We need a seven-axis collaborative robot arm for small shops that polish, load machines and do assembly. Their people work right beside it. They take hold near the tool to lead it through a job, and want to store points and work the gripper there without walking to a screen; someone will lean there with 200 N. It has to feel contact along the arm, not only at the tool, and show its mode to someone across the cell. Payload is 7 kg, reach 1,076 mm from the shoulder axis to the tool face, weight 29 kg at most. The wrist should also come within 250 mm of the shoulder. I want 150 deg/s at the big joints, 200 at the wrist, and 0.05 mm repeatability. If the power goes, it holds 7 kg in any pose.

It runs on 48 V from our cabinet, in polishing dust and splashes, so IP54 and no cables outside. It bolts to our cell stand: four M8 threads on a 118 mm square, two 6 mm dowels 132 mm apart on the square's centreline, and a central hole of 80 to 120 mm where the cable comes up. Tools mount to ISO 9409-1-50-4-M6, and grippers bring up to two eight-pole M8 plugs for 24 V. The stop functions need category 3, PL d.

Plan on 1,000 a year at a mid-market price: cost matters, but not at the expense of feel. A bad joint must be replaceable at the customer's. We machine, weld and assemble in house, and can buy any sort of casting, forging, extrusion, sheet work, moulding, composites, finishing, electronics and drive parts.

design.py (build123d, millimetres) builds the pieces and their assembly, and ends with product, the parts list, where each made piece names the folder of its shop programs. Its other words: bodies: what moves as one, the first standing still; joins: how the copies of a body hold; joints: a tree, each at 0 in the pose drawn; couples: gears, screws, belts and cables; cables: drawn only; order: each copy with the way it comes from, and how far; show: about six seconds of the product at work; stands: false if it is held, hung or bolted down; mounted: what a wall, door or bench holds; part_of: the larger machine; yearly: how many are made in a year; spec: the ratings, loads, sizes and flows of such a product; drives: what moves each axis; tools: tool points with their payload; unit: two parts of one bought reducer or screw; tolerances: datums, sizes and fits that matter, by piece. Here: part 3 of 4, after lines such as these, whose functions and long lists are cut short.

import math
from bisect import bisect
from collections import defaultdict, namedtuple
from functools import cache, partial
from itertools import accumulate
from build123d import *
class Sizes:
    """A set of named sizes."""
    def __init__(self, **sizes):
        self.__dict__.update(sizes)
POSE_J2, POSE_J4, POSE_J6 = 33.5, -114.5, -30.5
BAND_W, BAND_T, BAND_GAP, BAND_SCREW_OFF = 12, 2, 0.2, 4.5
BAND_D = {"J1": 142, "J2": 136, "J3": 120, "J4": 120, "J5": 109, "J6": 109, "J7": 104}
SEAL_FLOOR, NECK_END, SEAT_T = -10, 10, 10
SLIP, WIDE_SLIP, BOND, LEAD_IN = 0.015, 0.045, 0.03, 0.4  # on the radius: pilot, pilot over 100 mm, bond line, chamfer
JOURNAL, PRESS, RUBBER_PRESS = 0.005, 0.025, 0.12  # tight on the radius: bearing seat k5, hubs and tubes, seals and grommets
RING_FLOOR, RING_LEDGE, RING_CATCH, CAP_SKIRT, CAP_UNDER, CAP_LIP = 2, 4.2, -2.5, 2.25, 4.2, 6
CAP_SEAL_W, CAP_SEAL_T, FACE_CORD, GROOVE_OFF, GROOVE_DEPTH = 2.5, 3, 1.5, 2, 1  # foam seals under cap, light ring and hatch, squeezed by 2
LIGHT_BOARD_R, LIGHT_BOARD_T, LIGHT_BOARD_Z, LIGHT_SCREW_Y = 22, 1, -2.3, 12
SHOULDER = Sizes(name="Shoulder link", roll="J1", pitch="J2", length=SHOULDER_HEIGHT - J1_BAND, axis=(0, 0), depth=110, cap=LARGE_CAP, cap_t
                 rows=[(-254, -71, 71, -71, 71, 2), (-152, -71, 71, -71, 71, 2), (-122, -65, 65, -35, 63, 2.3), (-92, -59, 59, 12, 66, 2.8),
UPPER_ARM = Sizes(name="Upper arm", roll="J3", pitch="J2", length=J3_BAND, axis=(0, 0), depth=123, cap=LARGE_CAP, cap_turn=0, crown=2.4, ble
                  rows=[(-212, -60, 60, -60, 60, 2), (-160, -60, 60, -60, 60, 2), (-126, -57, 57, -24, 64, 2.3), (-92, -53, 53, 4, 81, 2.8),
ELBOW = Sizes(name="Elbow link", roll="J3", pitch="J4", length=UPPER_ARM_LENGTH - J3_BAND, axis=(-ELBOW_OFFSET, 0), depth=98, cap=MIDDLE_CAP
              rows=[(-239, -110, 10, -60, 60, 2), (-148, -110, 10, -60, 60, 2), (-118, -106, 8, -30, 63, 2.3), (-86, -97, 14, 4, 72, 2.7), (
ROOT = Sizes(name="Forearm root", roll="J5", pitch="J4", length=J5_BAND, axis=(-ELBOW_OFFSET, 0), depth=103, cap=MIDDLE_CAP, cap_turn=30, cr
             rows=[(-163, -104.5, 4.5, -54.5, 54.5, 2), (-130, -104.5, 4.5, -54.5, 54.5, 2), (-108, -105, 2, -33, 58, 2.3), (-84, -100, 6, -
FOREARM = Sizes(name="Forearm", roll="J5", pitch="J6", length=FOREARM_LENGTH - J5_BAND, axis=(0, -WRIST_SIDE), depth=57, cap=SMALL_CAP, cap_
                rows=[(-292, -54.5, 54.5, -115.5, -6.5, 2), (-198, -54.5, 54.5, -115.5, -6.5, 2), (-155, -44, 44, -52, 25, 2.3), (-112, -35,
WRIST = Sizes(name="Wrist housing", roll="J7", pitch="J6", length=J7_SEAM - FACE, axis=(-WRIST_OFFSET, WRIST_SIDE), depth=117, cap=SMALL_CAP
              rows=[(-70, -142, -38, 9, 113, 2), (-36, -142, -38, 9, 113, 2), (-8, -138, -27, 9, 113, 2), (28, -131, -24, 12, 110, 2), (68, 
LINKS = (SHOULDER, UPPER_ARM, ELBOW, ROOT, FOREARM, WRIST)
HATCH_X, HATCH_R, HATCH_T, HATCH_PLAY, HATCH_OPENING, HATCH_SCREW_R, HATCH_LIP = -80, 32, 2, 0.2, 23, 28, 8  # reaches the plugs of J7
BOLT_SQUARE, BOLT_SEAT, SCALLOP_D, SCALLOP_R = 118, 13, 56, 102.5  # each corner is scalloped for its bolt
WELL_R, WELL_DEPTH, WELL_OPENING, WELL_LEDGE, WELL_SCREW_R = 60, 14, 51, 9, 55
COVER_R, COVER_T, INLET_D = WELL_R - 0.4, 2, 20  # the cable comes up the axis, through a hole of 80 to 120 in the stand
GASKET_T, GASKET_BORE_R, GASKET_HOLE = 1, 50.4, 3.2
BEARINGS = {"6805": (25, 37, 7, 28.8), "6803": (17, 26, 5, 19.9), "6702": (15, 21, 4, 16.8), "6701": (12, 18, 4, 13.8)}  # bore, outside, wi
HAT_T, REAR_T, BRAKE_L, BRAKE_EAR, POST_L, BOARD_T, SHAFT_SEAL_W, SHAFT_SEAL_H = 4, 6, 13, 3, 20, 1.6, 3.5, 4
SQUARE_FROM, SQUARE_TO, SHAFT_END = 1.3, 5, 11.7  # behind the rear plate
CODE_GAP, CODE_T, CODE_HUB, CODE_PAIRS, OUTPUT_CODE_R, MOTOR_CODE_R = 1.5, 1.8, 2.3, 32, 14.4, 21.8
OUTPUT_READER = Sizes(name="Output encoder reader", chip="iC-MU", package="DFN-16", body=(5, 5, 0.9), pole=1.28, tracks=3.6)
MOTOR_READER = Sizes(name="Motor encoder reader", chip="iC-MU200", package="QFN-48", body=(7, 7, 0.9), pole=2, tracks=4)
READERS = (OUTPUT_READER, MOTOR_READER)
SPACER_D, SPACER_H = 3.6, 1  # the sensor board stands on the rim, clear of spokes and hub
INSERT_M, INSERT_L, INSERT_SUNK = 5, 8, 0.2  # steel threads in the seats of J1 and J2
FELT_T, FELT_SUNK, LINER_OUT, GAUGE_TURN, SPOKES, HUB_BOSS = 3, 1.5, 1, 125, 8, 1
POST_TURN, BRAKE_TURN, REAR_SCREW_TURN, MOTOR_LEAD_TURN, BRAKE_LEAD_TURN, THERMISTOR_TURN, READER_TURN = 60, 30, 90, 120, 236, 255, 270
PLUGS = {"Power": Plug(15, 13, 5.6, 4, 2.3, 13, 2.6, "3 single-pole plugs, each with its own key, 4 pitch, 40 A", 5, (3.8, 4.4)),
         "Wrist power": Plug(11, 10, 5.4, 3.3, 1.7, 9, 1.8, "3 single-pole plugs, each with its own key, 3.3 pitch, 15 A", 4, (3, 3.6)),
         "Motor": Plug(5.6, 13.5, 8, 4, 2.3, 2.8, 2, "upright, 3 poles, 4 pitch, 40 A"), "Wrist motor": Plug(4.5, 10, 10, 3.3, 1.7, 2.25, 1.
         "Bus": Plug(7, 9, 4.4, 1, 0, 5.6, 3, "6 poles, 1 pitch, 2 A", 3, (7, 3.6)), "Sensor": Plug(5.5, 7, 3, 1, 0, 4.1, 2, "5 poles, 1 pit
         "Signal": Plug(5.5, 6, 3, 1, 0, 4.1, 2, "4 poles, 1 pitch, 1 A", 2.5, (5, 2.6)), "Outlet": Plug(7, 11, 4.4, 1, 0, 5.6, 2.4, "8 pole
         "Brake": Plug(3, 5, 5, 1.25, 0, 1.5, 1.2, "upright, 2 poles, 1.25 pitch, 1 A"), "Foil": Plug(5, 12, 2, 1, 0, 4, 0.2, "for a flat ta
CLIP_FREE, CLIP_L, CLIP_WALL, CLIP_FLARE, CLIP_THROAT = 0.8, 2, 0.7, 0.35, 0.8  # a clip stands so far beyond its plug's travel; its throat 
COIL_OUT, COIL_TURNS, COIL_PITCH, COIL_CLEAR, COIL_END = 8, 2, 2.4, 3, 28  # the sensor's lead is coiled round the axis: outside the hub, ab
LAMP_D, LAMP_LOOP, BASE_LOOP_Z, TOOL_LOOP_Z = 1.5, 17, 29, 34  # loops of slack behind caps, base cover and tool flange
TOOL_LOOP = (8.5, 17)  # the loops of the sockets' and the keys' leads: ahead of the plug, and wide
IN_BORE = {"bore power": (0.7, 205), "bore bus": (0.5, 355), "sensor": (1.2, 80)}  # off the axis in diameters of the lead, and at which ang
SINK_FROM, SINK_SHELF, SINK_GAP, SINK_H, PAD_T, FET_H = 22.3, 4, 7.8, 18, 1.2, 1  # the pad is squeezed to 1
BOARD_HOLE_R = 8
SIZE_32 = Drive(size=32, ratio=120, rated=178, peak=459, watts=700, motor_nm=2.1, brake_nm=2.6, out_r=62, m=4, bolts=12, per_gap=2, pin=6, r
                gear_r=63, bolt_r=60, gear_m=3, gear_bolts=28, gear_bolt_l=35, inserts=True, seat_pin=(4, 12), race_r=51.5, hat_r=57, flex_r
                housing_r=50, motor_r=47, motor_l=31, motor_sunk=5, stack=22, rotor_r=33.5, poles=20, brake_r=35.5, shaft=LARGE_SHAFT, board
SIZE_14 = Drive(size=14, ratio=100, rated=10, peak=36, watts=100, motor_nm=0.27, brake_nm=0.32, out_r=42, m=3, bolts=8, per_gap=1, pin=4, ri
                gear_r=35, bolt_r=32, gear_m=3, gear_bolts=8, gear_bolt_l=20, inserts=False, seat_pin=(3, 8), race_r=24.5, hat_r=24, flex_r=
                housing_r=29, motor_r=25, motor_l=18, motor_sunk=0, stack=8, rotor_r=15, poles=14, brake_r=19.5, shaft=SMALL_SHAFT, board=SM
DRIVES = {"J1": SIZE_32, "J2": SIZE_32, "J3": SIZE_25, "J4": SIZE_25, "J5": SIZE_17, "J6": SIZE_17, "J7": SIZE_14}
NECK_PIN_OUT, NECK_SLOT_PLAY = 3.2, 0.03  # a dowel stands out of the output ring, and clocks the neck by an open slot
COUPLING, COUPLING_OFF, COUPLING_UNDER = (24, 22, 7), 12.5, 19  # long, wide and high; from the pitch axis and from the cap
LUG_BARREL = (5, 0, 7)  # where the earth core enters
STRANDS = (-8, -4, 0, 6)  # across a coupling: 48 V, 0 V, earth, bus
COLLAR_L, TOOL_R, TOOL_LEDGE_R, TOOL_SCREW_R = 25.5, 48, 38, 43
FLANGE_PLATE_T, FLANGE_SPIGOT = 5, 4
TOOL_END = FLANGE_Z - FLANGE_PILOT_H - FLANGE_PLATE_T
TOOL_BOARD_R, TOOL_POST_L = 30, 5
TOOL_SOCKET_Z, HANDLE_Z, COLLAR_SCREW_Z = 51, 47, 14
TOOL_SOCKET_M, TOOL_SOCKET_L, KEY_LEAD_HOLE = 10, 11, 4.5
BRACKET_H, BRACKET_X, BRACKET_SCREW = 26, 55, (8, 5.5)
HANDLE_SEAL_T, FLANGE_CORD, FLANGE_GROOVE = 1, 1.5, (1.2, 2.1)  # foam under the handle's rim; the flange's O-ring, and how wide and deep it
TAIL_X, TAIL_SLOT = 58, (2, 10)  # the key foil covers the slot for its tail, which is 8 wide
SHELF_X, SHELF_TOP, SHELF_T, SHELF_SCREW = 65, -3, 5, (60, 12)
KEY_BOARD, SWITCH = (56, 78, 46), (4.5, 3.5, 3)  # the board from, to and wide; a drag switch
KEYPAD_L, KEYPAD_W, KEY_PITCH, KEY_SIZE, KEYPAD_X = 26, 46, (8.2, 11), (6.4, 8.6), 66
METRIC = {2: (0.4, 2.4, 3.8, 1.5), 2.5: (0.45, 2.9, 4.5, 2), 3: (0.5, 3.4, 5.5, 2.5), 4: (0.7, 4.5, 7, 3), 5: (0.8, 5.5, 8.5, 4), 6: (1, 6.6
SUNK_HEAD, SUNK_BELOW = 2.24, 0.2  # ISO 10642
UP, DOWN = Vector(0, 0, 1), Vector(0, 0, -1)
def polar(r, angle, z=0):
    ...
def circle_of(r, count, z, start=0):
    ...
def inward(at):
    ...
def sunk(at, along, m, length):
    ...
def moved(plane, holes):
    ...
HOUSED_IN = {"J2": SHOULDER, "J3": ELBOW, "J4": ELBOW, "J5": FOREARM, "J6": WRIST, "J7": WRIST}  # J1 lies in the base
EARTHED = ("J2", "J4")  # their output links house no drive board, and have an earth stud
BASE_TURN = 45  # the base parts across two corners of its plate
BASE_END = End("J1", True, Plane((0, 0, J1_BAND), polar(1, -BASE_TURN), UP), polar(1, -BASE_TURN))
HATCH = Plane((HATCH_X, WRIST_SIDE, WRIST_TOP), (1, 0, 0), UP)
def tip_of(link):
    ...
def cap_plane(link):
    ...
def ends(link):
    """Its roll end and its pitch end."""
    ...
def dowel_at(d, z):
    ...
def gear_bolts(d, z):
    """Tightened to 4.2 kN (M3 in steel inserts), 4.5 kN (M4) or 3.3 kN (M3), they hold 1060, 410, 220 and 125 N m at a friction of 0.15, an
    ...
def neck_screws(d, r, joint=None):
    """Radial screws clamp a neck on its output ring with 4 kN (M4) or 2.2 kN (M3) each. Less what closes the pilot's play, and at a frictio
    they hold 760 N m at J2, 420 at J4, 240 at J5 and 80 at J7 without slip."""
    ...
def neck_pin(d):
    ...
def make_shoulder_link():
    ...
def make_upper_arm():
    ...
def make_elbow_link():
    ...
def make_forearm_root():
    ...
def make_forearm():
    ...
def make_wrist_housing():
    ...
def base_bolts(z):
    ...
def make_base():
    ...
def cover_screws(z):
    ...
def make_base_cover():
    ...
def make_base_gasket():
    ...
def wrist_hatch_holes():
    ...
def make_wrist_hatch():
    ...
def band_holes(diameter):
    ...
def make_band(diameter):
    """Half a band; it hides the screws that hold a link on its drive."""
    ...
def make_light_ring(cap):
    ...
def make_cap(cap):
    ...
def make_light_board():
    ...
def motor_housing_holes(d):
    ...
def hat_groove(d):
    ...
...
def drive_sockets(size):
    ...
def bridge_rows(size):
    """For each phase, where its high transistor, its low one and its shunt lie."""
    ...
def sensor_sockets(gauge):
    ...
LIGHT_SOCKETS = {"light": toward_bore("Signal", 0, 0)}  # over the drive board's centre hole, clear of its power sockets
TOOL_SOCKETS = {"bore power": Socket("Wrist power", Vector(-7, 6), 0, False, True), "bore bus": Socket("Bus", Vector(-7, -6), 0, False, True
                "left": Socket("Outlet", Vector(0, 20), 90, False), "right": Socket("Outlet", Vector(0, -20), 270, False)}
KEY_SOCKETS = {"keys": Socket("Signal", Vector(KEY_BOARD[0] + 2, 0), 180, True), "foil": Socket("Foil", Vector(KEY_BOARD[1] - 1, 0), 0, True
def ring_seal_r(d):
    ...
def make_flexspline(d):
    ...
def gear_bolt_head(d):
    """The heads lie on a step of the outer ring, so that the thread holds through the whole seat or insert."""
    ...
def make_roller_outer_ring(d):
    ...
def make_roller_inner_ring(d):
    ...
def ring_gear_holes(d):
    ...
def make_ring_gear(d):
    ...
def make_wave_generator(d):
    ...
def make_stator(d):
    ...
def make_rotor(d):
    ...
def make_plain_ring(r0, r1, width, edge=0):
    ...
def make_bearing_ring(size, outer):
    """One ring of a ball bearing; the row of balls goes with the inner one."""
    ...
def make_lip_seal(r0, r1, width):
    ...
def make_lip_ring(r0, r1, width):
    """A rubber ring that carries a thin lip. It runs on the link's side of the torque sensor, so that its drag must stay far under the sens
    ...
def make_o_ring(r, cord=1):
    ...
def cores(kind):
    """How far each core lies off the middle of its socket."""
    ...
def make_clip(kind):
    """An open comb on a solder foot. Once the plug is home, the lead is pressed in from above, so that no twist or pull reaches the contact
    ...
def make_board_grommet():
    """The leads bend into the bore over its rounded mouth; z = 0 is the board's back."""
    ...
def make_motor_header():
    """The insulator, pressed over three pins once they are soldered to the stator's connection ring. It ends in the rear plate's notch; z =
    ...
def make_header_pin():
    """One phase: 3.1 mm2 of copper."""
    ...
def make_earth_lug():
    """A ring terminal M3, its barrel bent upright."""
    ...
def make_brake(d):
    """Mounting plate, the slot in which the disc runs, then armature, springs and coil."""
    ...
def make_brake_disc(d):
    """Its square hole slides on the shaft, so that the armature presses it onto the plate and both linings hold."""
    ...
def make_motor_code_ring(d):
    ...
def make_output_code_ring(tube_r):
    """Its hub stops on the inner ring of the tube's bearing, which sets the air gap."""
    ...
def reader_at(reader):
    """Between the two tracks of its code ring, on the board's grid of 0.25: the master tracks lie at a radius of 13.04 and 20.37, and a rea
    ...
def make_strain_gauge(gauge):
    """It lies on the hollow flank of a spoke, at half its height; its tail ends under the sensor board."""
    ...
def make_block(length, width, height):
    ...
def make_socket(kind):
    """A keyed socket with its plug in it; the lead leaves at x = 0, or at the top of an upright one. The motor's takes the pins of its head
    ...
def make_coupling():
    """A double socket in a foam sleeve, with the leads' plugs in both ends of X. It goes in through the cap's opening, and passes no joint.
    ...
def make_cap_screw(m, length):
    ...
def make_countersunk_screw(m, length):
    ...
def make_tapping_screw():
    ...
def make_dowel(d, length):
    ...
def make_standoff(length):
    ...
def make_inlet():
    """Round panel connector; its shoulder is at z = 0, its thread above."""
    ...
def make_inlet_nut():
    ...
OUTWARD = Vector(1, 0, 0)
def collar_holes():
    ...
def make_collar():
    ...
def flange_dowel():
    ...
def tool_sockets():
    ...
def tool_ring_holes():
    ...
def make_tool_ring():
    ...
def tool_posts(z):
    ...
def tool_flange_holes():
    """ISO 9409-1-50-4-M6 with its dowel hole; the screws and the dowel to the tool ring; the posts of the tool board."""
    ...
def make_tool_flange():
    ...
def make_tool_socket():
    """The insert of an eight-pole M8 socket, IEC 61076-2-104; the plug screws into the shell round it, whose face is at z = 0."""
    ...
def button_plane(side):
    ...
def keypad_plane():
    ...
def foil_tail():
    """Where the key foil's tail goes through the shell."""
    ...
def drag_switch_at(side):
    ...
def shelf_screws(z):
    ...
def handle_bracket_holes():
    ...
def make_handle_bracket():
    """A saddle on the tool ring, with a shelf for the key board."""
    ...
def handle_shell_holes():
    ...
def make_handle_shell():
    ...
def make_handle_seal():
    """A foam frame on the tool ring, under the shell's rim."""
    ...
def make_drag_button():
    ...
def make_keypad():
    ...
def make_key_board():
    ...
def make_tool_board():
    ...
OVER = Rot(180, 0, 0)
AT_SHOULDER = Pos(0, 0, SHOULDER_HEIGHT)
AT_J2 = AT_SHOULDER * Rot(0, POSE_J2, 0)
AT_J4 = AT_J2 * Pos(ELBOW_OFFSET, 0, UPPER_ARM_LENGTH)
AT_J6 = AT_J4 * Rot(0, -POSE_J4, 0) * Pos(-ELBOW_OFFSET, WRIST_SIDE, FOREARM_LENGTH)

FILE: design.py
PLACE = {SHOULDER: AT_SHOULDER, UPPER_ARM: AT_J2 * OVER, ELBOW: AT_J4, ROOT: AT_J4 * Rot(0, -POSE_J4, 0) * OVER, FOREARM: AT_J6, WRIST: AT_J6 * Rot(0, -POSE_J6, 0) * OVER}
BODIES = ["base", "shoulder", "upper arm", "elbow", "forearm root", "forearm", "wrist", "tool"]
BODY = dict(zip(LINKS, BODIES[1:]))
BASE_PLACE = Rot(0, 0, BASE_TURN)
Frame = namedtuple("Frame", "body plane")
HOUSED = {"J1": Frame("base", Plane(BASE_PLACE * BASE_END.plane.location))}
OUTPUT = {}
for link in LINKS:
    for end in ends(link):
        (HOUSED if end.houses else OUTPUT)[end.joint] = Frame(BODY[link], Plane(PLACE[link] * end.plane.location))
TOOL = OUTPUT["J7"] = Frame("tool", Plane(HOUSED["J7"].plane.location * Rot(0, 0, 180)))
FLOOR = Frame("base", Plane.XY)
INSIDE = {link: Frame(BODY[link], Plane(PLACE[link])) for link in LINKS}
CAPS = {link: Frame(BODY[link], Plane(PLACE[link] * cap_plane(link).location)) for link in LINKS}

# ---------------------------------------------------------------- list of pieces
WHITE, BRIGHT = "#ecebe8 paint", "polished aluminium"
pieces, shapes, places, bodies, joins = {}, {}, defaultdict(list), {body: [] for body in BODIES}, []


def made(name, material, finish, make, *sizes):
    pieces[name], shapes[name] = {"folder": name.lower().replace(" ", "_"), "material": material, "finish": finish}, partial(make, *sizes)
    return name


def bought(name, sold_as, make, *sizes, **more):
    pieces[name], shapes[name] = {"bought": sold_as, **more}, partial(make, *sizes)
    return name


def dowel(d, length):
    return bought(f"Dowel {d}x{length}", f"ISO2338 {d}x{length}", make_dowel, d, length)


DOWEL = dowel(3, 8)


def fit(name, frame, place=Location()):
    """One more copy of a piece, on the frame's body; gives the copy's name."""
    places[name].append(frame.plane.location * place)
    bodies.setdefault(frame.body, []).append(f"{name}-{len(places[name])}")
    return bodies[frame.body][-1]


def copies(name):
    shape = shapes[name]()
    return [place * shape for place in places[name]]


def xyz(vector):
    return [round(v, 4) for v in vector]


def way(frame, direction):
    return frame.plane.from_local_coords(Vector(direction)) - frame.plane.origin


def put(what, frame, direction, travel=160):
    return {"put": [what] if isinstance(what, str) else what, "from": [round(v, 7) for v in way(frame, direction)], "travel": travel}


def group(name, steps, frame, direction, travel=160):
    return [{"group": name, "steps": steps}, put("@" + name, frame, direction, travel)]


def thread(m, start, stop, male=False, pitch=None):
    return {"male": male, "d": m, "pitch": pitch or METRIC[m][0], "from": xyz(start), "to": xyz(stop)}


def cap_screws(frame, m, length, spots, out=UP):
    name = bought(f"Cap screw M{m}x{length}", f"ISO4762 M{m}x{length}", make_cap_screw, m, length)
    return put([fit(name, frame, Plane(at, z_dir=out).location) for at in spots], frame, out)


def sunk_screws(frame, m, length, holes):
    """The steps for countersunk screws: one if they all come from one side, else one each."""
    name = bought(f"Countersunk screw M{m}x{length}", f"ISO10642 M{m}x{length}", make_countersunk_screw, m, length, **({"finish": "stainless steel"} if m == 2 else {}))
    screws = [fit(name, frame, Plane(h.at + h.along * SUNK_BELOW, z_dir=-h.along).location) for h in holes]
    if all(h.along == holes[0].along for h in holes):
        return [put(screws, frame, -holes[0].along, 30)]
    return [put(screw, frame, -h.along, 25) for screw, h in zip(screws, holes)]


def standoffs(frame, length, spots):
    name = bought(f"Standoff {length}", f"hexagon standoff M2.5 x {length}, male and female", make_standoff, length, material="brass", finish="brass", grams=length / 8,
                  threads=[thread(2.5, Vector(), DOWN * 5, True), thread(2.5, UP * length, UP * (length - 4.3))])
    return put([fit(name, frame, Pos(at) * Rot(0, 0, 30) * OVER) for at in spots], frame, DOWN)


def sockets(board, frame, layout, under, thickness=BOARD_T):
    """Solders the sockets and their clips to a board; gives the steps."""
    steps = []
    for s in layout.values():
        p, place = PLUGS[s.kind], Pos(s.mouth + UP * (under + thickness * s.top)) * Rot(0, 0, s.facing) * Rot(0 if s.top else 180, 0, 0)
        sold_as = {"Foil": "locking ZIF socket", "Motor": "board-to-board socket with floating contacts"}.get(s.kind, "keyed board socket with latching plug")
        parts = [fit(bought(f"{s.kind} socket", f"{sold_as}, {p.rating}", make_socket, s.kind, material="PA6", finish="#e8b820 plastic" if p.hole else "#efe8d2 plastic", grams=round(math.prod(p[:3]) / 400, 1)), frame, place)]
        if s.clip:
            parts.append(fit(bought(f"{s.kind} lead clip", f"open snap-in lead clip with a solder foot, for {p.lead} mm leads", make_clip, s.kind, material="PA6", finish="black plastic", grams=0.1), frame, place * Pos(clip_ahead(s.kind), 0)))
        joins.extend([part, board, "solder"] for part in parts)
        steps.append(put(parts, frame, UP if s.top else DOWN, 20))
    return steps


def ball_bearing(size, outer, inner, z, thin=False):
    sold_as = "thin-section ball bearing {}, {} x {} x {}".format(size, *BEARINGS[size]) if thin else f"BEARING {size}"
    more = {"material": "steel", "finish": "steel"} if thin else {}
    return [fit(bought(f"Bearing {size} {ring} ring", sold_as, make_bearing_ring, size, ring == "outer", **more), frame, Pos(0, 0, z)) for ring, frame in (("outer", outer), ("inner", inner))]


def o_ring(frame, r, cord, z):
    size = f"{math.floor(4 * r - 2 * cord) / 2:g}x{cord}"
    return fit(bought(f"O-ring {size}", f"ORING {size}", make_o_ring, r, cord), frame, Pos(0, 0, z))


def cool_bridge(d, fixed, board):
    """The steps for the heat sink, and those for the transistors under it. The wrist's bridges lose under 1 W, and have none."""
    size, turned = d.board, Rot(0, 0, MOTOR_LEAD_TURN)
    if not size.sink:
        return [], []
    length, width = round(sink_reach(size) - SINK_FROM), round(3 * size.bridge_pitch[1])
    sink = fit(made(f"Heat sink {size.name}", "aluminium 6063-T6", "aluminium", make_heat_sink, size), fixed, Pos(0, 0, d.back) * turned)
    pad = fit(bought(f"Thermal pad {size.name}", f"self-adhesive thermal gap pad {length}x{width}x{PAD_T}, 3 W/mK", make_block, length, width, PAD_T, material="rubber", finish="grey rubber", grams=1),
              fixed, turned * Pos(SINK_FROM + length / 2, 0, d.back - SINK_H - PAD_T))
    fet = bought(f"Transistor {size.name}", "power MOSFET, SON {:g} x {:g}".format(*size.fet), make_block, *size.fet, FET_H, material="epoxy", finish="black plastic", grams=0.1)
    fets = [fit(fet, fixed, Pos(at + UP * d.board_face) * turned) for row in bridge_rows(size) for at in row[:2]]
    joins.extend([[pad, sink, "glue"], *([each, board, "solder"] for each in fets)])
    return ([put(sink, fixed, DOWN), *sunk_screws(fixed, 2.5, 22, moved(Plane(Pos(0, 0, d.back) * turned), heat_sink_holes(size))), put(pad, fixed, DOWN)], [put(fets, fixed, UP, 20)])


def lug_place(d):
    return Plane(earth_stud(d), inward(earth_stud(d)).cross(UP), UP).location


def fit_stator(joint, stator):
    """The wrist's motors come with leads and a plug; the others get a header first."""
    d, fixed = DRIVES[joint], HOUSED[joint]
    if d.board.motor != "Motor":
        return [put(stator, fixed, DOWN)]
    sold_as, place = f"board-to-board power header, solder pins and push-on insulator, {PLUGS['Motor'].rating}", Rot(0, 0, MOTOR_LEAD_TURN) * Pos(d.board.motor_r, 0, d.board_face)
    header = fit(bought("Motor header", sold_as, make_motor_header, material="PA6", finish="black plastic", grams=1.5), fixed, place)
    pins = [fit(bought("Motor header pin", sold_as, make_header_pin, material="copper", finish="nickel", grams=0.7), fixed, place * Pos(0, y)) for y in cores("Motor")]
    joins.extend([pin, other, how] for pin in pins for other, how in ((header, "press"), (stator, "solder")))
    return group(f"{joint} stator", [{"put": [stator]}, put(pins, fixed, DOWN, 20), put(header, fixed, DOWN, 30)], fixed, DOWN)


def seat_inserts(joint):
    d, fixed = DRIVES[joint], HOUSED[joint]
    if not d.inserts:
        return []
    name = bought(f"Thread insert M{d.gear_m}", f"solid steel thread insert M{d.gear_m} in M{INSERT_M}, {INSERT_L} long, precoated", make_plain_ring, d.gear_m / 2, INSERT_M / 2, INSERT_L, 0.3, material="steel", finish="zinc steel", grams=0.7,
                  threads=[thread(INSERT_M, UP * INSERT_L, Vector(), True), thread(d.gear_m, UP * INSERT_L, Vector())])
    return [put([fit(name, fixed, Pos(at)) for at in gear_bolts(d, d.seat - INSERT_SUNK - INSERT_L)], fixed, UP)]


def build_drive(joint):
    """Builds a joint's drive aside, screws it into its link and adds the torque sensor. Gives the steps and the copies that turn the joint."""
    d, fixed, out = DRIVES[joint], HOUSED[joint], OUTPUT[joint]
    turning, n, steel = Frame(f"{joint} rotor", fixed.plane), d.size, {"material": "steel", "finish": "steel"}
    gear = f"strain wave reducer, hat type with crossed roller bearing, size {n}, {d.ratio}:1, {d.rated} N m rated, {d.peak} N m peak"
    # The stock size 32 unit, 142 across, is wider than the arm. Teeth, cam and the 114 diaphragm, which set the torque, are the catalogue's; flange and bearing are made to order.
    # The bearing's pitch circle, 103, is larger than that of the stock size 25 unit, which bears 258 N m of tilt; the stretched arm gives 170, and 200 N on its handle 220 more.
    if d is SIZE_32:
        gear += f", flange {2 * d.gear_r:g} and bearing for 430 N m of tilt to order"
    motor = f"frameless torque motor {2 * d.motor_r} x {d.motor_l}, 48 V {d.watts} W, {d.motor_nm} N m"
    brake_unit = f"spring-applied disc brake {2 * d.brake_r:g} x {BRAKE_L}, 48 V, {d.brake_nm} N m, for size {n}"
    rubber, magnet = {"material": "rubber NBR", "finish": "black rubber"}, {"material": "aluminium", "finish": "#4a4038 plastic"}

    housing = fit(made(f"Motor housing {n}", "aluminium 6061-T6", "aluminium", make_motor_housing, d), fixed)
    rear = fit(made(f"Rear plate {n}", "aluminium 6061-T6", "aluminium", make_rear_plate, d), fixed)
    shaft = fit(made(f"Motor shaft {n}", "alloy steel 42CrMo4", "blackened steel", make_motor_shaft, d), turning)
    hub = fit(made(f"Encoder hub {d.shaft.name}", "aluminium 7075-T6", "aluminium", make_encoder_hub, d), turning, Pos(0, 0, d.back))
    flange = fit(made(f"Output flange {n}", "aluminium 7075-T6", "aluminium", make_output_flange, d), out)
    tube = fit(made(f"Output tube {n}", "stainless steel 304", "stainless steel", make_output_tube, d), out)
    sensor = fit(made(f"Torque sensor {n}", "alloy steel 42CrMo4", "nickel", make_torque_sensor, d), out)
    ring = fit(made(f"Output ring {n}", "aluminium 7075-T6", "aluminium", make_output_ring, d), out)
    board = fit(made(f"Drive board {d.board.name}", "FR4", "green plastic", make_drive_board, d.board), fixed, Pos(0, 0, d.board_face - BOARD_T))
    gauge = fit(made(f"Sensor board {d.gauge.name}", "FR4", "green plastic", make_sensor_board, d.gauge), out, Pos(0, 0, d.gauge_board))

    hat, outer, inner, ring_gear, wave = (fit(bought(f"{part} {n}", gear, make, d, grams=grams, **steel), frame) for (part, make, frame), grams in zip(
        [("Flexspline", make_flexspline, fixed), ("Crossed roller outer ring", make_roller_outer_ring, fixed), ("Crossed roller inner ring", make_roller_inner_ring, out), ("Ring gear", make_ring_gear, out), ("Wave generator", make_wave_generator, turning)], d.grams))
    pieces[f"Ring gear {n}"]["threads"] = [thread(d.m, h.at, h.at + h.along * h.depth) for h in ring_gear_holes(d)]
    stator = fit(bought(f"Stator {n}", motor, make_stator, d, material="steel", finish="copper", grams=d.grams[5]), fixed)
    rotor = fit(bought(f"Rotor {n}", motor, make_rotor, d, grams=d.grams[6], **steel), turning)
    brake = fit(bought(f"Brake {n}", brake_unit, make_brake, d, material="steel", finish="blackened steel", grams=round(d.grams[7] * 0.85)), fixed)
    disc = fit(bought(f"Brake disc {n}", brake_unit, make_brake_disc, d, **steel), turning)
    front_bearing, rear_bearing = ball_bearing(d.bearing, fixed, turning, d.front), ball_bearing(d.bearing, fixed, turning, d.back + 2)
    tube_bearing = ball_bearing(d.shaft.tube_bearing, turning, out, d.code_face + CODE_HUB, thin=True)
    spring = fit(bought(f"Wave washer {d.bearing}", f"wave washer for bearing {d.bearing}, 2 free, 1 fitted", make_plain_ring, d.bearing_r - 2, d.bearing_r - 0.1, 1, grams=1, **steel), fixed, Pos(0, 0, d.back + 1))
    seal_size = f"{2 * d.shaft_r:g}x{2 * (d.shaft_r + SHAFT_SEAL_W):g}"
    shaft_seal = fit(bought(f"Shaft seal {seal_size}", f"radial shaft seal {seal_size}x{SHAFT_SEAL_H}", make_lip_seal, d.shaft_r, d.shaft_r + SHAFT_SEAL_W + RUBBER_PRESS, SHAFT_SEAL_H, grams=2, **rubber), fixed, Pos(0, 0, d.front + d.bearing_w + 1))
    lip = fit(bought(f"Lip ring {n}", f"dust seal {2 * d.skirt_r:g}x{2 * d.seal_r:g}x3 with a springless PTFE foil lip, 0.02 N/mm, made to size", make_lip_ring, d.skirt_r, d.seal_r + RUBBER_PRESS, 3, grams=3, **rubber), fixed, Pos(0, 0, SEAL_FLOOR))
    groove = hat_groove(d)
    hat_seal, ring_seal = o_ring(fixed, groove.r - groove.depth / 2, 1, groove.z + groove.width / 2), o_ring(out, ring_seal_r(d), 1, d.ring_top - 0.4)
    motor_code = fit(bought(f"Motor encoder ring {n}", f"absolute magnetic nonius ring on a carrier, {CODE_PAIRS} pole pairs, {MOTOR_READER.pole} mm poles, 17 bit, motor side, for size {n}", make_motor_code_ring, d, grams=8, **magnet), turning)
    output_code = fit(bought(f"Output encoder ring {2 * d.tube_r:g}", f"absolute magnetic nonius ring, {CODE_PAIRS} pole pairs, {OUTPUT_READER.pole} mm poles, 19 bit, bore {2 * d.tube_r:g}", make_output_code_ring, d.tube_r, grams=4, **magnet), out, Pos(0, 0, d.code_face))
    liner = fit(bought(f"Cable liner {n}", f"polyamide tube {2 * d.tube_r - 2:g} x 0.5, for size {n}", make_plain_ring, d.tube_r - 1.5, d.tube_r - 1 - BOND, d.hub_top + 2 - d.code_face + 2 * LINER_OUT,
                       material="PA6", finish="white plastic", grams=2), out, Pos(0, 0, d.code_face - LINER_OUT))
    felt_size = f"{2 * d.tube_r - 0.5:g}x{2 * d.shaft_r - 1:g}x{FELT_T}"  # it presses on the shaft's end, and keeps the grease from brake and encoders
    felt = fit(bought(f"Felt ring {felt_size}", f"felt sealing ring {felt_size}", make_plain_ring, d.tube_r - 0.25, d.shaft_r - 0.5, FELT_T, material="felt", finish="#d8d2c0 rubber", grams=0.3), out, Pos(0, 0, d.ring_top - FELT_T))
    chips = [fit(bought(r.name, f"nonius encoder chip {r.chip} for {r.pole} mm poles, {r.package}, 5 V", make_block, *r.body, material="epoxy", finish="black plastic", grams=0.1),
                 fixed, Pos(reader_at(r) + UP * d.board_face) * Rot(0, 0, READER_TURN)) for r in READERS]
    grommet = fit(bought("Board grommet", f"thin-walled rubber grommet for a {2 * BOARD_HOLE_R} hole in {BOARD_T} board", make_board_grommet, grams=0.2, **rubber), fixed, Pos(0, 0, d.board_face - BOARD_T))
    spacer = bought("Board spacer", f"solder-on spacer for M2, {SPACER_D} x {SPACER_H}", make_plain_ring, 1.1, SPACER_D / 2, SPACER_H, material="brass", finish="nickel", grams=0.05)
    spacers = [fit(spacer, out, Pos(at)) for at in gauge_screws(d.gauge, d.sensor_top)]
    sink_steps, fet_steps = cool_bridge(d, fixed, board)
    element = bought(f"Strain gauge {d.gauge.name}", f"silicon strain gauge on a foil carrier, 1 kOhm, {d.gauge.name}", make_strain_gauge, d.gauge, material="epoxy", finish="#c8862a plastic")
    elements = [fit(element, out, Pos(0, 0, d.sensor_top) * place) for place in gauge_places(d)]
    joins.extend([each, other, how] for each in elements for other, how in ((sensor, "glue"), (gauge, "solder")))
    key = fit(dowel(d.pin, d.pin + 4), out, Plane(neck_pin(d), z_dir=inward(neck_pin(d))).offset(-NECK_PIN_OUT).location)
    seat_pin, hub_pin, rim_pin = fit(dowel(*d.seat_pin), fixed, Pos(dowel_at(d, d.hat_under - 8.3))), fit(DOWEL, out, Pos(polar(d.gauge.bolt_r, 0, d.hub_top - 5))), fit(DOWEL, out, Pos(rim_dowel(d, d.hub_top - 4)))

    joins.extend([a, b, "glue"] for a, b in ((stator, housing), (rotor, shaft), (motor_code, hub), (tube_bearing[0], hub), (front_bearing[0], housing), (felt, flange), (liner, tube), (output_code, tube)))
    # The front bearing locates the shaft against the wave generator's thrust, which goes both ways: its inner ring is pressed on with high-strength retaining compound for 150 C.
    joins.extend([a, b, "press"] for a, b in ((front_bearing[1], shaft), (rear_bearing[1], shaft), (wave, shaft), (hub, shaft), (tube, flange), (shaft_seal, housing), (seat_pin, housing), (hub_pin, flange), (rim_pin, ring), (key, ring), (lip, casting[fixed.body])))
    joins.extend([each, other, "solder"] for parts, other in ((chips, board), (spacers, gauge)) for each in parts)
    steps = [{"put": [housing]}, put(front_bearing, fixed, DOWN), *fit_stator(joint, stator), put(seat_pin, fixed, DOWN),
             *group(f"{joint} rotor", [{"put": [shaft]}, put(rotor, fixed, DOWN), put(rear_bearing, fixed, DOWN)], fixed, DOWN),
             *group(f"{joint} rear plate", [{"put": [rear]}, put(spring, fixed, UP)], fixed, DOWN), *sunk_screws(fixed, 2, 6, motor_housing_holes(d)[-3:]),
             put(shaft_seal, fixed, UP), put(hat_seal, fixed, UP), put([hat, outer, inner, ring_gear, wave], fixed, UP),
             put([brake, disc], fixed, DOWN), cap_screws(fixed, 2.5, 8, brake_screws(d, d.back - BRAKE_EAR), DOWN),
             put(hub, fixed, DOWN), put(ring_seal, fixed, UP),  # the hub is pressed on while an anvil still reaches the shaft's front end
             *group(f"{joint} output tube", [{"put": [flange]}, put(tube, out, DOWN), put(felt, out, DOWN), put(liner, out, DOWN), put(hub_pin, out, UP)], out, UP), cap_screws(out, d.m, 10 if d.m == 4 else 8, ring_bolts(d, d.ring_top + d.m)),
             put(tube_bearing, fixed, DOWN, 20), put(motor_code, fixed, DOWN, 20), put(output_code, fixed, DOWN), *sink_steps,
             standoffs(fixed, POST_L, circle_of(d.post_r, 3, d.back, POST_TURN)),
             *group(f"{joint} drive board", [{"put": [board]}, put(chips, fixed, UP, 20), *fet_steps, *sockets(board, fixed, drive_sockets(d.board), d.board_face - BOARD_T), put(grommet, fixed, DOWN, 20)], fixed, DOWN),
             cap_screws(fixed, 2.5, 5, circle_of(d.post_r, 3, d.board_face - BOARD_T, POST_TURN), DOWN)]
    sensor_steps = [{"put": [ring]}, put(key, out, -inward(neck_pin(d)), 20), put(rim_pin, out, UP), put(sensor, out, UP), put(elements, out, UP), cap_screws(out, d.m, 2 * d.rim_t, rim_bolts(d, d.rim_top)),
                    *group(f"{joint} sensor board", [{"put": [gauge]}, put(spacers, out, DOWN, 20), *sockets(gauge, out, sensor_sockets(d.gauge), d.gauge_board)], out, UP),
                    cap_screws(out, 2, 6, gauge_screws(d.gauge, d.gauge_board + BOARD_T))]
    if joint in EARTHED:
        lug = bought("Earth lug", "ring terminal M3 for 2.5 mm2, angled", make_earth_lug, material="copper", finish="nickel", grams=0.7)
        sensor_steps += [put(fit(lug, out, lug_place(d)), out, UP), cap_screws(out, 3, 6, [earth_stud(d) + UP * 0.8])]
    return ([*seat_inserts(joint), *group(f"{joint} drive", steps, fixed, UP), cap_screws(fixed, d.gear_m, d.gear_bolt_l, gear_bolts(d, gear_bolt_head(d))), put(lip, fixed, UP),
             *group(f"{joint} torque sensor", sensor_steps, out, UP), cap_screws(out, d.gauge.m, d.gauge.bolt_l, hub_bolts(d, d.sensor_top + HUB_BOSS))],
            Sizes(stator=stator, rotor=rotor, wave=wave, gear=ring_gear if BODIES.index(out.body) > BODIES.index(fixed.body) else hat))


def close_joint(joint):
    """Screws a link's neck to the output ring, and hides the screws under the band."""
    d, out, diameter = DRIVES[joint], OUTPUT[joint], BAND_D[joint]
    band = made(f"Band half {diameter}", "stainless steel 304", "polished stainless steel", make_band, diameter)
    steps = sunk_screws(out, d.m, 14 if joint == "J1" else 12, [sunk(at, inward(at), d.m, 0) for at in neck_screws(d, diameter / 2 - BAND_T, joint)])
    past_shoulder = {"path": [xyz(way(out, move)) for move in ((0, -20, 0), (0, -100, 140))]}
    for turn in (0, 180):
        half = Frame(out.body, Plane(out.plane.location * Rot(0, 0, turn)))
        slid_round = {} if turn else {"turn": {"at": xyz(out.plane.origin), "axis": [round(v, 7) for v in out.plane.z_dir], "angle": 180}}
        laid_on = {"put": [fit(band, half)]} | past_shoulder if joint == "J2" else put(fit(band, half), out, (0, -1, 0), 15)
        steps += [laid_on | slid_round, *sunk_screws(half, 2, 5, band_holes(diameter))]
    return steps


def face_seal(frame, opening):
    r = opening + GROOVE_OFF
    size = f"{2 * r - FACE_CORD:g}x{FACE_CORD}"
    cord = bought(f"Sponge seal {size}", f"EPDM foam cord ring {size}", make_o_ring, r, FACE_CORD, material="foam", finish="black rubber", grams=0.2)
    return put(fit(cord, frame, Pos(0, 0, -GROOVE_DEPTH / 2)), frame, UP, 30)


def coupling_plane(link):
    """Under the cap of a link that sits on a pitch joint's output; X runs toward its neck."""
    return Plane(Vector(0, link.depth - COUPLING_UNDER, 0) + tip_of(link) * (COUPLING_OFF + COUPLING[0] / 2), tip_of(link), (0, -1, 0))


def couple_leads(link):
    name = bought("Trunk coupling", "keyed in-line double socket with foam sleeve and earth tail; each end takes 3 single-pole plugs, 40 or 15 A, and a 6-pole plug", make_coupling, material="PA6", finish="#e8b820 plastic", grams=8)
    return {"put": [fit(name, INSIDE[link], coupling_plane(link).location)], "path": [xyz(way(INSIDE[link], move)) for move in (-tip_of(link) * COUPLING_OFF, (0, 40, 0))]}


def close_cap(link):
    cap, frame = link.cap, CAPS[link]
    ring = fit(made(f"{cap.name} light ring", "PC", "#1d7f88 plastic", make_light_ring, cap), frame)
    lid = fit(made(f"{cap.name} cap", "PC-ABS", "#ecebe8 plastic", make_cap, cap), frame)
    board = fit(made("Light board", "FR4", "white plastic", make_light_board), frame, Pos(0, 0, LIGHT_BOARD_Z))
    screw = bought("Tapping screw 2.2x6.5", "TAPPING 2.2x6.5", make_tapping_screw)
    screws = [fit(screw, frame, Pos(0, y, LIGHT_BOARD_Z) * OVER) for y in (-LIGHT_SCREW_Y, LIGHT_SCREW_Y)]
    bore = cap.opening - 0.5 - CAP_SEAL_W
    seal = fit(bought(f"{cap.name} cap seal", f"self-adhesive EPDM foam ring {2 * bore:g}x{2 * (bore + CAP_SEAL_W):g}x{CAP_SEAL_T}", make_plain_ring, bore, bore + CAP_SEAL_W, CAP_SEAL_T,
                      material="foam", finish="black rubber", grams=0.3), frame, Pos(0, 0, RING_FLOOR))
    joins.extend([[lid, ring, "snap"], [seal, ring, "glue"]])
    lamp = group(f"{link.name} light", [{"put": [board]}, *sockets(board, frame, LIGHT_SOCKETS, LIGHT_BOARD_Z, LIGHT_BOARD_T)], frame, DOWN, 30)
    return [face_seal(frame, cap.opening), put(ring, frame, UP, 30), cap_screws(frame, 2, 5, circle_of(cap.screw_r, 3, RING_FLOOR)), put(seal, frame, UP, 30),
            *group(f"{link.name} cap", [{"put": [lid]}, *lamp, put(screws, frame, DOWN, 30)], frame, UP, 30)]


def close_base():
    cover_z = WELL_DEPTH - 0.8 * GASKET_T - COVER_T
    gasket = fit(made("Base gasket", "rubber EPDM", "black rubber", make_base_gasket), FLOOR, Pos(0, 0, WELL_DEPTH - GASKET_T))
    cover = fit(made("Base cover", "aluminium 5052-H32", "aluminium", make_base_cover), FLOOR, Pos(0, 0, cover_z))
    plated = {"material": "brass", "finish": "nickel"}
    inlet = fit(bought("Base connector", "M23 hybrid panel connector with an M20 neck and its seal, 48 V 60 A on two pairs of 30 A poles, earthed shell, 6 signal poles, IP67", make_inlet, grams=40, threads=[thread(INLET_D, UP * 0.5, UP * 8, True, 1.5)], **plated), FLOOR, Pos(0, 0, cover_z))
    nut = fit(bought("Connector nut", "panel nut M20x1.5", make_inlet_nut, grams=5, threads=[thread(INLET_D, Vector(), UP * 3, False, 1.5)], **plated), FLOOR, Pos(0, 0, cover_z + COVER_T))
    return [put(gasket, FLOOR, DOWN, 30), *group("base cover", [{"put": [cover]}, put(inlet, FLOOR, DOWN, 30), put(nut, FLOOR, UP, 30)], FLOOR, DOWN, 40), cap_screws(FLOOR, 3, 8, cover_screws(cover_z), DOWN)]


def close_hatch():
    frame = Frame("wrist", Plane(PLACE[WRIST] * HATCH.offset(-HATCH_T).location))
    return [face_seal(frame, HATCH_OPENING), put(fit(made("Wrist hatch", "aluminium 5052-H32", WHITE, make_wrist_hatch), frame), frame, UP, 20), *sunk_screws(frame, 2, 5, wrist_hatch_holes())]


TOOL_BOARD_Z = TOOL_END - FLANGE_SPIGOT - TOOL_POST_L - BOARD_T
KEY_BOARD_Z = HANDLE_Z + SHELF_TOP

def build_tool_end():
    ring = fit(made("Tool ring", "aluminium 6061-T6", BRIGHT, make_tool_ring), TOOL)
    collar = fit(made("Collar", "aluminium 6061-T6", WHITE, make_collar), TOOL)
    flange = fit(made("Tool flange", "aluminium 7075-T6", BRIGHT, make_tool_flange), TOOL)
    board = fit(made("Tool board", "FR4", "green plastic", make_tool_board), TOOL, Pos(0, 0, TOOL_BOARD_Z))
    bracket = fit(made("Handle bracket", "aluminium 6061-T6", "aluminium", make_handle_bracket), TOOL)
    keys = fit(made("Key board", "FR4", "green plastic", make_key_board), TOOL, Pos(0, 0, KEY_BOARD_Z))
    shell = fit(made("Handle shell", "PC-ABS", "#dcdcda plastic", make_handle_shell), TOOL)
    on_top = keypad_plane()
    foil = fit(bought("Key foil", "membrane switch, 3 x 4 matrix, self-adhesive", make_block, KEYPAD_L - 1.5, KEYPAD_W - 1.5, 0.3, material="PET", finish="grey plastic", grams=1), TOOL, on_top.location)
    pad = fit(made("Keypad", "TPU", "#b9bcbf rubber", make_keypad), TOOL, on_top.offset(0.3).location)
    m8_socket = "M8 panel socket, 8 poles, 30 V 1.5 A, IP67"  # all eight are wired to the tool board; the lead's plug, 9.7 across corners, goes on once the lead is through the thread's 9 mm hole
    outlet = bought("Tool socket shell", m8_socket, make_plain_ring, 4, TOOL_SOCKET_M / 2, TOOL_SOCKET_L, 0.3, material="brass", finish="nickel", grams=3, threads=[thread(TOOL_SOCKET_M, UP * TOOL_SOCKET_L, Vector(), True)])
    insert = bought("Tool socket", m8_socket, make_tool_socket, material="PA6", finish="black plastic", grams=1)
    sleeve = fit(bought("Key lead grommet", "rubber grommet sleeve for a 2 mm cable", make_plain_ring, PLUGS["Signal"].lead / 2, KEY_LEAD_HOLE / 2 + RUBBER_PRESS, BRACKET_X - SIZE_14.out_r, 0.3, material="rubber NBR", finish="black rubber", grams=0.2),
                 TOOL, Plane((SIZE_14.out_r, 0, HANDLE_Z), z_dir=OUTWARD).location)
    switch = bought("Drag switch", "tactile switch, side push, 2.6 N, 12 V 50 mA", make_block, *SWITCH, material="PA6", finish="black plastic", grams=0.2)
    switches = [fit(switch, TOOL, Pos(drag_switch_at(side) + UP * (KEY_BOARD_Z + BOARD_T))) for side in (-1, 1)]
    buttons = [fit(made("Drag button", "TPU", "black rubber", make_drag_button), TOOL, button_plane(side).location) for side in (-1, 1)]
    outlets = [[fit(part, TOOL, Plane(at, z_dir=-inward(at)).offset(z).location) for part, z in ((outlet, -TOOL_SOCKET_L), (insert, 0))] for at in tool_sockets()]
    seal = fit(bought("Handle seal", f"self-adhesive EPDM foam frame, {HANDLE_SEAL_T} thick, cut to size", make_handle_seal, material="foam", finish="black rubber", grams=0.1), TOOL)
    cord, pin = o_ring(TOOL, TOOL_LEDGE_R + FLANGE_GROOVE[0] / 2, FLANGE_CORD, TOOL_END - FLANGE_GROOVE[1] / 2), fit(DOWEL, TOOL, Pos(flange_dowel() + DOWN * 6))
    joins.extend([each, ring, "glue"] for each, _ in outlets)  # thread sealant
    joins.extend([*pair, "press"] for pair in ((sleeve, ring), (pin, ring), *outlets))
    joins.extend([[seal, ring, "glue"], [foil, shell, "glue"], [pad, foil, "glue"], *([button, shell, "glue"] for button in buttons), *([s, keys, "solder"] for s in switches)])
    # The foil's tail is locked in its socket with the shell held 40 off, and rolls into a loop as the shell slides home.
    return [put(ring, TOOL, UP), *sunk_screws(TOOL, 3, 12, [h for h in tool_ring_holes() if h.sink]), put(collar, TOOL, UP), *sunk_screws(TOOL, 2, 8, collar_holes()),
            *(put(each, TOOL, -inward(at), 30) for each, at in zip(outlets, tool_sockets())),
            put(seal, TOOL, OUTWARD, 30), put(bracket, TOOL, OUTWARD, 60), *sunk_screws(TOOL, 4, 14, handle_bracket_holes()[:2]), put(sleeve, TOOL, OUTWARD, 30),
            *group("key board", [{"put": [keys]}, put(switches, TOOL, UP, 20), *sockets(keys, TOOL, KEY_SOCKETS, KEY_BOARD_Z)], TOOL, UP, 60), cap_screws(TOOL, 2.5, 6, shelf_screws(KEY_BOARD_Z + BOARD_T)),
            *group("handle shell", [{"put": [shell]}, put(foil, TOOL, on_top.z_dir, 30), put(pad, TOOL, on_top.z_dir, 30)], TOOL, OUTWARD, 60), *sunk_screws(TOOL, 2, 6, handle_shell_holes()[:2]), *sunk_screws(TOOL, 2, 10, handle_shell_holes()[2:]),
            *(put(button, TOOL, button_plane(side).z_dir, 30) for button, side in zip(buttons, (-1, 1))), put([pin, cord], TOOL, UP, 30),
            *group("tool flange", [{"put": [flange]}, standoffs(TOOL, TOOL_POST_L, tool_posts(TOOL_END - FLANGE_SPIGOT)),
                                   *group("tool board", [{"put": [board]}, *sockets(board, TOOL, TOOL_SOCKETS, TOOL_BOARD_Z)], TOOL, DOWN, 30), cap_screws(TOOL, 2.5, 5, tool_posts(TOOL_BOARD_Z), DOWN)], TOOL, UP, 60),
            *sunk_screws(TOOL, 3, 10, [h for h in tool_flange_holes() if h.sink])]


casting = {"base": fit(made("Base", "aluminium A356", WHITE, make_base), Frame("base", Plane(BASE_PLACE)))}
for link, make in zip(LINKS, (make_shoulder_link, make_upper_arm, make_elbow_link, make_forearm_root, make_forearm, make_wrist_housing)):
    casting[BODY[link]] = fit(made(link.name, "aluminium A356", WHITE, make), INSIDE[link])
drive_steps, motors = {}, {}
for joint in DRIVES:
    drive_steps[joint], motors[joint] = build_drive(joint)


def add_link(joint, body):
    """A link comes onto its drive; one that houses the drive brings it along."""
    if HOUSED[joint].body == body:
        return [*group(body, [{"put": [casting[body]]}, *drive_steps[joint]], OUTPUT[joint], DOWN, 60), *close_joint(joint)]
    return [put(casting[body], OUTPUT[joint], UP, 60), *close_joint(joint)]


anchor = bought("Mounting screw", "socket head screw M8 into the stand", make_cap_screw, 8, BOLT_SEAT, material="steel", finish="zinc steel", grams=15, hosted=True,
                threads=[thread(8, Vector(), DOWN * BOLT_SEAT, True)])
anchors = put([fit(anchor, FLOOR, BASE_PLACE * Pos(at)) for at in base_bolts(BOLT_SEAT)], FLOOR, UP)
# The screws of the drives are grade 12.9, and machine screws go in with thread locker; those of the light rings and the handle shell go in dry, since it cracks PC.
# A drive is changed as a module, by opening its own band and neck.
# A drive's leads come finished and tested. They are threaded plug by plug, plugged and clipped on the bench, and stay with it; the torque sensor goes on over their free ends.
# In the arm only these are plugged: to the next board or to an in-line coupling, each right under a cap, the hatch, the base cover or the tool flange.
order = [{"put": [casting["base"]]}, *drive_steps["J1"], *close_base(), anchors, *add_link("J1", "shoulder"), *drive_steps["J2"], *add_link("J2", "upper arm"), *add_link("J3", "elbow"),
         *drive_steps["J4"], *add_link("J4", "forearm root"), *add_link("J5", "forearm"), *add_link("J6", "wrist"), *drive_steps["J7"], *build_tool_end(), *close_hatch(),
         *map(couple_leads, (UPPER_ARM, ROOT, FOREARM)), *(step for link in LINKS for step in close_cap(link))]


# ---------------------------------------------------------------- harness
def spot(frame, *at):
    return frame.body, frame.plane.from_local_coords(Vector(*at))


def mouth(frame, socket, under, ahead=0, thickness=BOARD_T, core=0):
    """Where a lead, or the core -1, 0 or 1 of it, leaves its plug."""
    p = PLUGS[socket.kind]
    return spot(frame, socket.mouth + polar(core * p.pitch, socket.facing + 90) + polar(ahead, socket.facing, under + (thickness + p.height / 2 if socket.top else -p.height / 2)))


def lead(d, finish, corners, onward=()):
    """A cable from corner to corner, bent round each at a little over three diameters; onward: further points, each with its direction."""
    points = [at for _, at in corners]
    runs = [(b - a).normalized() for a, b in zip(points, points[1:])]
    through = [(corners[0][0], points[0], runs[0])]
    for (body, at), before, after in zip(corners[1:], runs, runs[1:]):
        reach = 3.15 * d * math.tan(math.radians(before.get_angle(after)) / 2)
        through += [(body, at - before * reach, before), (body, at + after * reach, after)] if reach > 0.5 else [(body, at, (before + after).normalized())]
    through += [(corners[-1][0], points[-1], runs[-1]), *onward]
    return {"d": d, "finish": finish, "through": [[body, xyz(at), xyz(run)] for body, at, run in through]}


def on_board(joint, name, ahead=0, core=0):
    d = DRIVES[joint]
    return mouth(HOUSED[joint], drive_sockets(d.board)[name], d.board_face - BOARD_T, ahead, core=core)


def through_bore(joint, name, end, core=0):
    """From a drive board's socket through its clip and along the hollow output tube, to z = end. The leads lie side by side in it, each toward its socket."""
    d, fixed = DRIVES[joint], HOUSED[joint]
    kind, (off, turn) = drive_sockets(d.board)[name].kind, IN_BORE[name]
    p = PLUGS[kind]
    at = Vector(off * p.lead, -core * (p.lead + 0.1)).rotate(Axis.Z, turn)
    return [*(on_board(joint, name, run, core) for run in (0, clip_ahead(kind) - CLIP_L / 3)), spot(fixed, at + UP * (d.board_face - BOARD_T - p.height / 2)), (OUTPUT[joint].body, spot(fixed, at + UP * end)[1])]


def at_coupling(link, along, across):
    return spot(INSIDE[link], coupling_plane(link).from_local_coords((along, across, 0)))


def trunk(strand):
    """The sections of one of the three cores or of the bus, from the base connector to the tool board."""
    kind, core = ("bus", 0) if strand == 3 else ("power", strand - 1)
    aside, half, tool_socket = STRANDS[strand], COUPLING[0] / 2, TOOL_SOCKETS["bore " + kind]
    bore = lambda joint, end: through_bore(joint, "bore " + kind, end, core)
    board = lambda joint, ahead: [on_board(joint, "link " + kind, run, core) for run in (0, ahead)]
    via = lambda link, *points, hand=1: [spot(INSIDE[link], x + aside * hand, y, z) for x, y, z in points]
    up_to = lambda link: bore(link.pitch, link.depth - COUPLING_UNDER) + [at_coupling(link, -half, aside)]
    on_from = lambda link, ahead: [at_coupling(link, half + run, aside) for run in (0, ahead)]
    first, wide = board("J1", 0)[0], 30 + 3.2 * strand
    in_base = [spot(FLOOR, at) for at in ((0, 0.8 * aside, WELL_DEPTH + 5.2), (0, 0.8 * aside, BASE_LOOP_Z), (-wide, 0.8 * aside, BASE_LOOP_Z), (-wide, -wide - 2, BASE_LOOP_Z),
                                          (wide + 12, -wide - 2, BASE_LOOP_Z), (wide + 12, first[1].Y, first[1].Z))]
    in_tool = [spot(TOOL, 22, -aside, TOOL_LOOP_Z), *(mouth(TOOL, tool_socket, TOOL_BOARD_Z, run, core=core) for run in (27, 0))]
    arm = [in_base + [first], bore("J1", 72) + via(SHOULDER, (0, 38, -92), (0, 66, -62), hand=-1) + board("J2", 26)[::-1],
           up_to(UPPER_ARM), on_from(UPPER_ARM, 11) + via(UPPER_ARM, (0, 46, -90)) + bore("J3", 53)[::-1],
           board("J3", 18) + via(ELBOW, (-44, 42, -90), (-28, 66, -48), hand=-1) + board("J4", 16)[::-1], up_to(ROOT)]
    wrist = [on_from(ROOT, 9) + via(ROOT, (-40, 40, -72)) + bore("J5", 40)[::-1],
             board("J5", 16) + via(FOREARM, (0, -14, -158), (0, 30, -108)) + on_from(FOREARM, 12)[::-1], up_to(FOREARM),
             board("J6", 30) + [spot(INSIDE[WRIST], -32, 68 + 0.8 * aside, -17)] + board("J7", 26)[::-1]]
    if strand:  # the drives' 48 V ends at J7
        wrist.append(bore("J7", TOOL_LOOP_Z) + in_tool)
    finish = ("#b0281e plastic", "black plastic", "#c8c81e plastic", "#2e7d4a plastic")[strand]
    return [lead(PLUGS["Bus" if kind == "bus" else plug].lead, finish, corners) for plug, run in (("Power", arm), ("Wrist power", wrist)) for corners in run]


def earth_lead(link):
    """From the earth pole of a link's coupling to the stud on its torque sensor's rim."""
    barrel = (lug_place(DRIVES[link.pitch]) * Pos(LUG_BARREL)).position
    return lead(PLUGS["Power"].lead, "#c8c81e plastic", [*(spot(OUTPUT[link.pitch], barrel + UP * run) for run in (0, 14)), *(at_coupling(link, -COUPLING[0] / 2 - run, STRANDS[2] + 2.7) for run in (32, 0))])


def sensor_lead(joint):
    """Through the bore and out into a heat-set coil round the trunk, which winds and unwinds with the joint."""
    d, out = DRIVES[joint], OUTPUT[joint]
    r, socket, low = d.gauge.hub_r + COIL_OUT, sensor_sockets(d.gauge)["sensor"], d.sensor_top + HUB_BOSS + d.gauge.m + COIL_CLEAR
    leaves = out.plane.to_local_coords(spot(HOUSED[joint], polar(1, IN_BORE["sensor"][1]))[1])
    start = math.degrees(math.atan2(leaves.Y, leaves.X)) + 90
    sweep = 360 * COIL_TURNS + (COIL_END - start) % 360 - 90
    top, steps = low + COIL_PITCH * sweep / 360, round(sweep / 60)
    coil = [(polar(r / 2, start) + polar(0.65 * r, start - 90, top), start), *((polar(r, turn, top - (top - low) * k / steps), turn + 90) for k in range(steps + 1) for turn in [start + sweep * k / steps])]
    onward = [*((*spot(out, at), way(out, polar(1, heading))) for at, heading in coil), *((*mouth(out, socket, d.gauge_board, run), way(out, polar(-1, socket.facing))) for run in (clip_ahead("Sensor"), 0))]
    return lead(PLUGS["Sensor"].lead, "grey plastic", [*through_bore(joint, "sensor", top), spot(out, polar(9.5, start - 90, top))], onward)


def drive_leads(joint):
    """Motor phases, the winding's thermistor, brake coil and torque sensor."""
    d, fixed = DRIVES[joint], HOUSED[joint]
    motor, small = PLUGS[d.board.motor], PLUGS["Brake"]

    def from_winding(at, plug, turn, finish):
        out = polar(d.board.motor_r - at.dot(polar(1, turn)), turn)
        jog = [at + UP * (d.back - 2), at + out + UP * (d.back - 8)] if out.length > 0.1 else []
        return lead(plug.lead, finish, [spot(fixed, corner) for corner in (at + UP * (d.rear + 1), *jog, at + out + UP * (d.board_face + plug.height))])

    phases, thermistor = winding_leads(d, 0)
    coil = [spot(fixed, polar(r, BRAKE_LEAD_TURN, z)) for r, z in ((d.brake_r, d.brake_end + 4), (d.board.motor_r, d.brake_end + 4), (d.board.motor_r, d.board_face + small.height))]
    flying = [] if d.board.motor == "Motor" else [from_winding(at, motor, MOTOR_LEAD_TURN, "#d86a1c plastic") for at in phases]
    return [*flying, from_winding(thermistor, small, THERMISTOR_TURN, "brown plastic"), lead(small.lead, "blue plastic", coil), sensor_lead(joint)]


def light_lead(link):
    """From the nearest board of the pitch joint, once round under the light board, to its socket."""
    d, level = DRIVES[link.pitch], LIGHT_BOARD_Z - PLUGS["Signal"].height / 2
    if HOUSED_IN[link.pitch] is link:
        start, first = partial(on_board, link.pitch, "light"), 1
    else:
        start, first = partial(mouth, OUTPUT[link.pitch], sensor_sockets(d.gauge)["light"], d.gauge_board), 0
    loop = [spot(CAPS[link], x * LAMP_LOOP, y * LAMP_LOOP, level) for x, y in ((-1, -1), (1, -1), (1, 1), (-1, 1), (-1, 0))[first:]]
    return lead(LAMP_D, "white plastic", [start(), start(7), *loop, mouth(CAPS[link], LIGHT_SOCKETS["light"], LIGHT_BOARD_Z)])


def tool_loop(name, level):
    """From a socket of the tool board down, round and back to that level: slack, so that the lead is plugged while the flange is held off."""
    socket, (ahead, width) = TOOL_SOCKETS[name], TOOL_LOOP
    front, aside = socket.mouth + polar(ahead, socket.facing), polar(width, socket.facing + 90)
    return [*(mouth(TOOL, socket, TOOL_BOARD_Z, run) for run in (0, ahead)), *(spot(TOOL, front + aside * k + UP * z) for k, z in ((0, TOOL_LOOP_Z), (1, TOOL_LOOP_Z), (1, level), (0, level)))]


def tool_leads():
    signal, foil, socket_x = PLUGS["Signal"].lead, PLUGS["Foil"], KEY_SOCKETS["foil"].mouth.X
    outlets = [lead(PLUGS["Outlet"].lead, "grey plastic", [*tool_loop(name, at.Z), spot(TOOL, at + inward(at) * TOOL_SOCKET_L)]) for name, at in zip(("left", "right"), tool_sockets())]
    level = KEY_BOARD_Z + BOARD_T + foil.height / 2
    tail = [(TAIL_X, foil_tail().Z), (TAIL_X, foil_tail().Z + 4), (socket_x + 4, KEY_BOARD_Z - 2), (socket_x + 4, level), (socket_x, level)]
    return [*outlets, lead(signal, "grey plastic", [*tool_loop("keys", HANDLE_Z), mouth(TOOL, KEY_SOCKETS["keys"], KEY_BOARD_Z)]),
            *(lead(foil.lead, "grey plastic", [spot(TOOL, x, k * foil.pitch, z) for x, z in tail]) for k in range(-3, 4))]  # the seven lines of the foil's flat tail


AXES = {"J1": (-170, 170, 0, 180), "J2": (-120, 120, POSE_J2, 180), "J3": (-170, 170, 0, 180), "J4": (-170, 80, POSE_J4, 180),
        "J5": (-170, 170, 0, 225), "J6": (-170, 90, POSE_J6, 225), "J7": (-170, 170, 0, 225)}  # from, to, as drawn, degrees a second
SENSE = {"J1": 1, "J2": -1, "J3": -1, "J4": 1, "J5": -1, "J6": -1, "J7": 1}  # of the joint's axis against its drive's


def hinge(joint, name, on, moves):
    plane = HOUSED[joint].plane
    return {"name": name, "type": "hinge", "on": on, "moves": moves, "at": xyz(plane.origin), "axis": [round(v * SENSE[joint], 7) for v in plane.z_dir]}


def close_sizes(d):
    """The shaft's ground seats for its bearings and the encoder hub, and that hub's bore."""
    on = lambda r, z: xyz(polar(r, 90 / d.bolts, z))
    grip = -(SQUARE_TO + SHAFT_END) / 2
    seats = [*(on(d.shaft_r + JOURNAL, z + d.bearing_w / 2) for z in (d.front, d.back + 2)), on(d.shaft.end_r + PRESS, d.back + grip)]
    return {f"Motor shaft {d.size}": {"features": [{"at": at, "size": "h5"} for at in seats]},
            f"Encoder hub {d.shaft.name}": {"features": [{"at": on(d.shaft.end_r, grip), "size": "H7"}]}}


if __name__ == "__main__":
    assembly = Compound(children=[
        *copies("Base"),  # Base
        *copies("Shoulder link"),  # Shoulder link
        *copies("Upper arm"),  # Upper arm
        *copies("Elbow link"),  # Elbow link
        *copies("Forearm root"),  # Forearm root
        *copies("Forearm"),  # Forearm
        *copies("Wrist housing"),  # Wrist housing
        *copies("Motor housing 32"),  # Motor housing 32
        *copies("Rear plate 32"),  # Rear plate 32
        *copies("Motor shaft 32"),  # Motor shaft 32
        *copies("Encoder hub large"),  # Encoder hub large
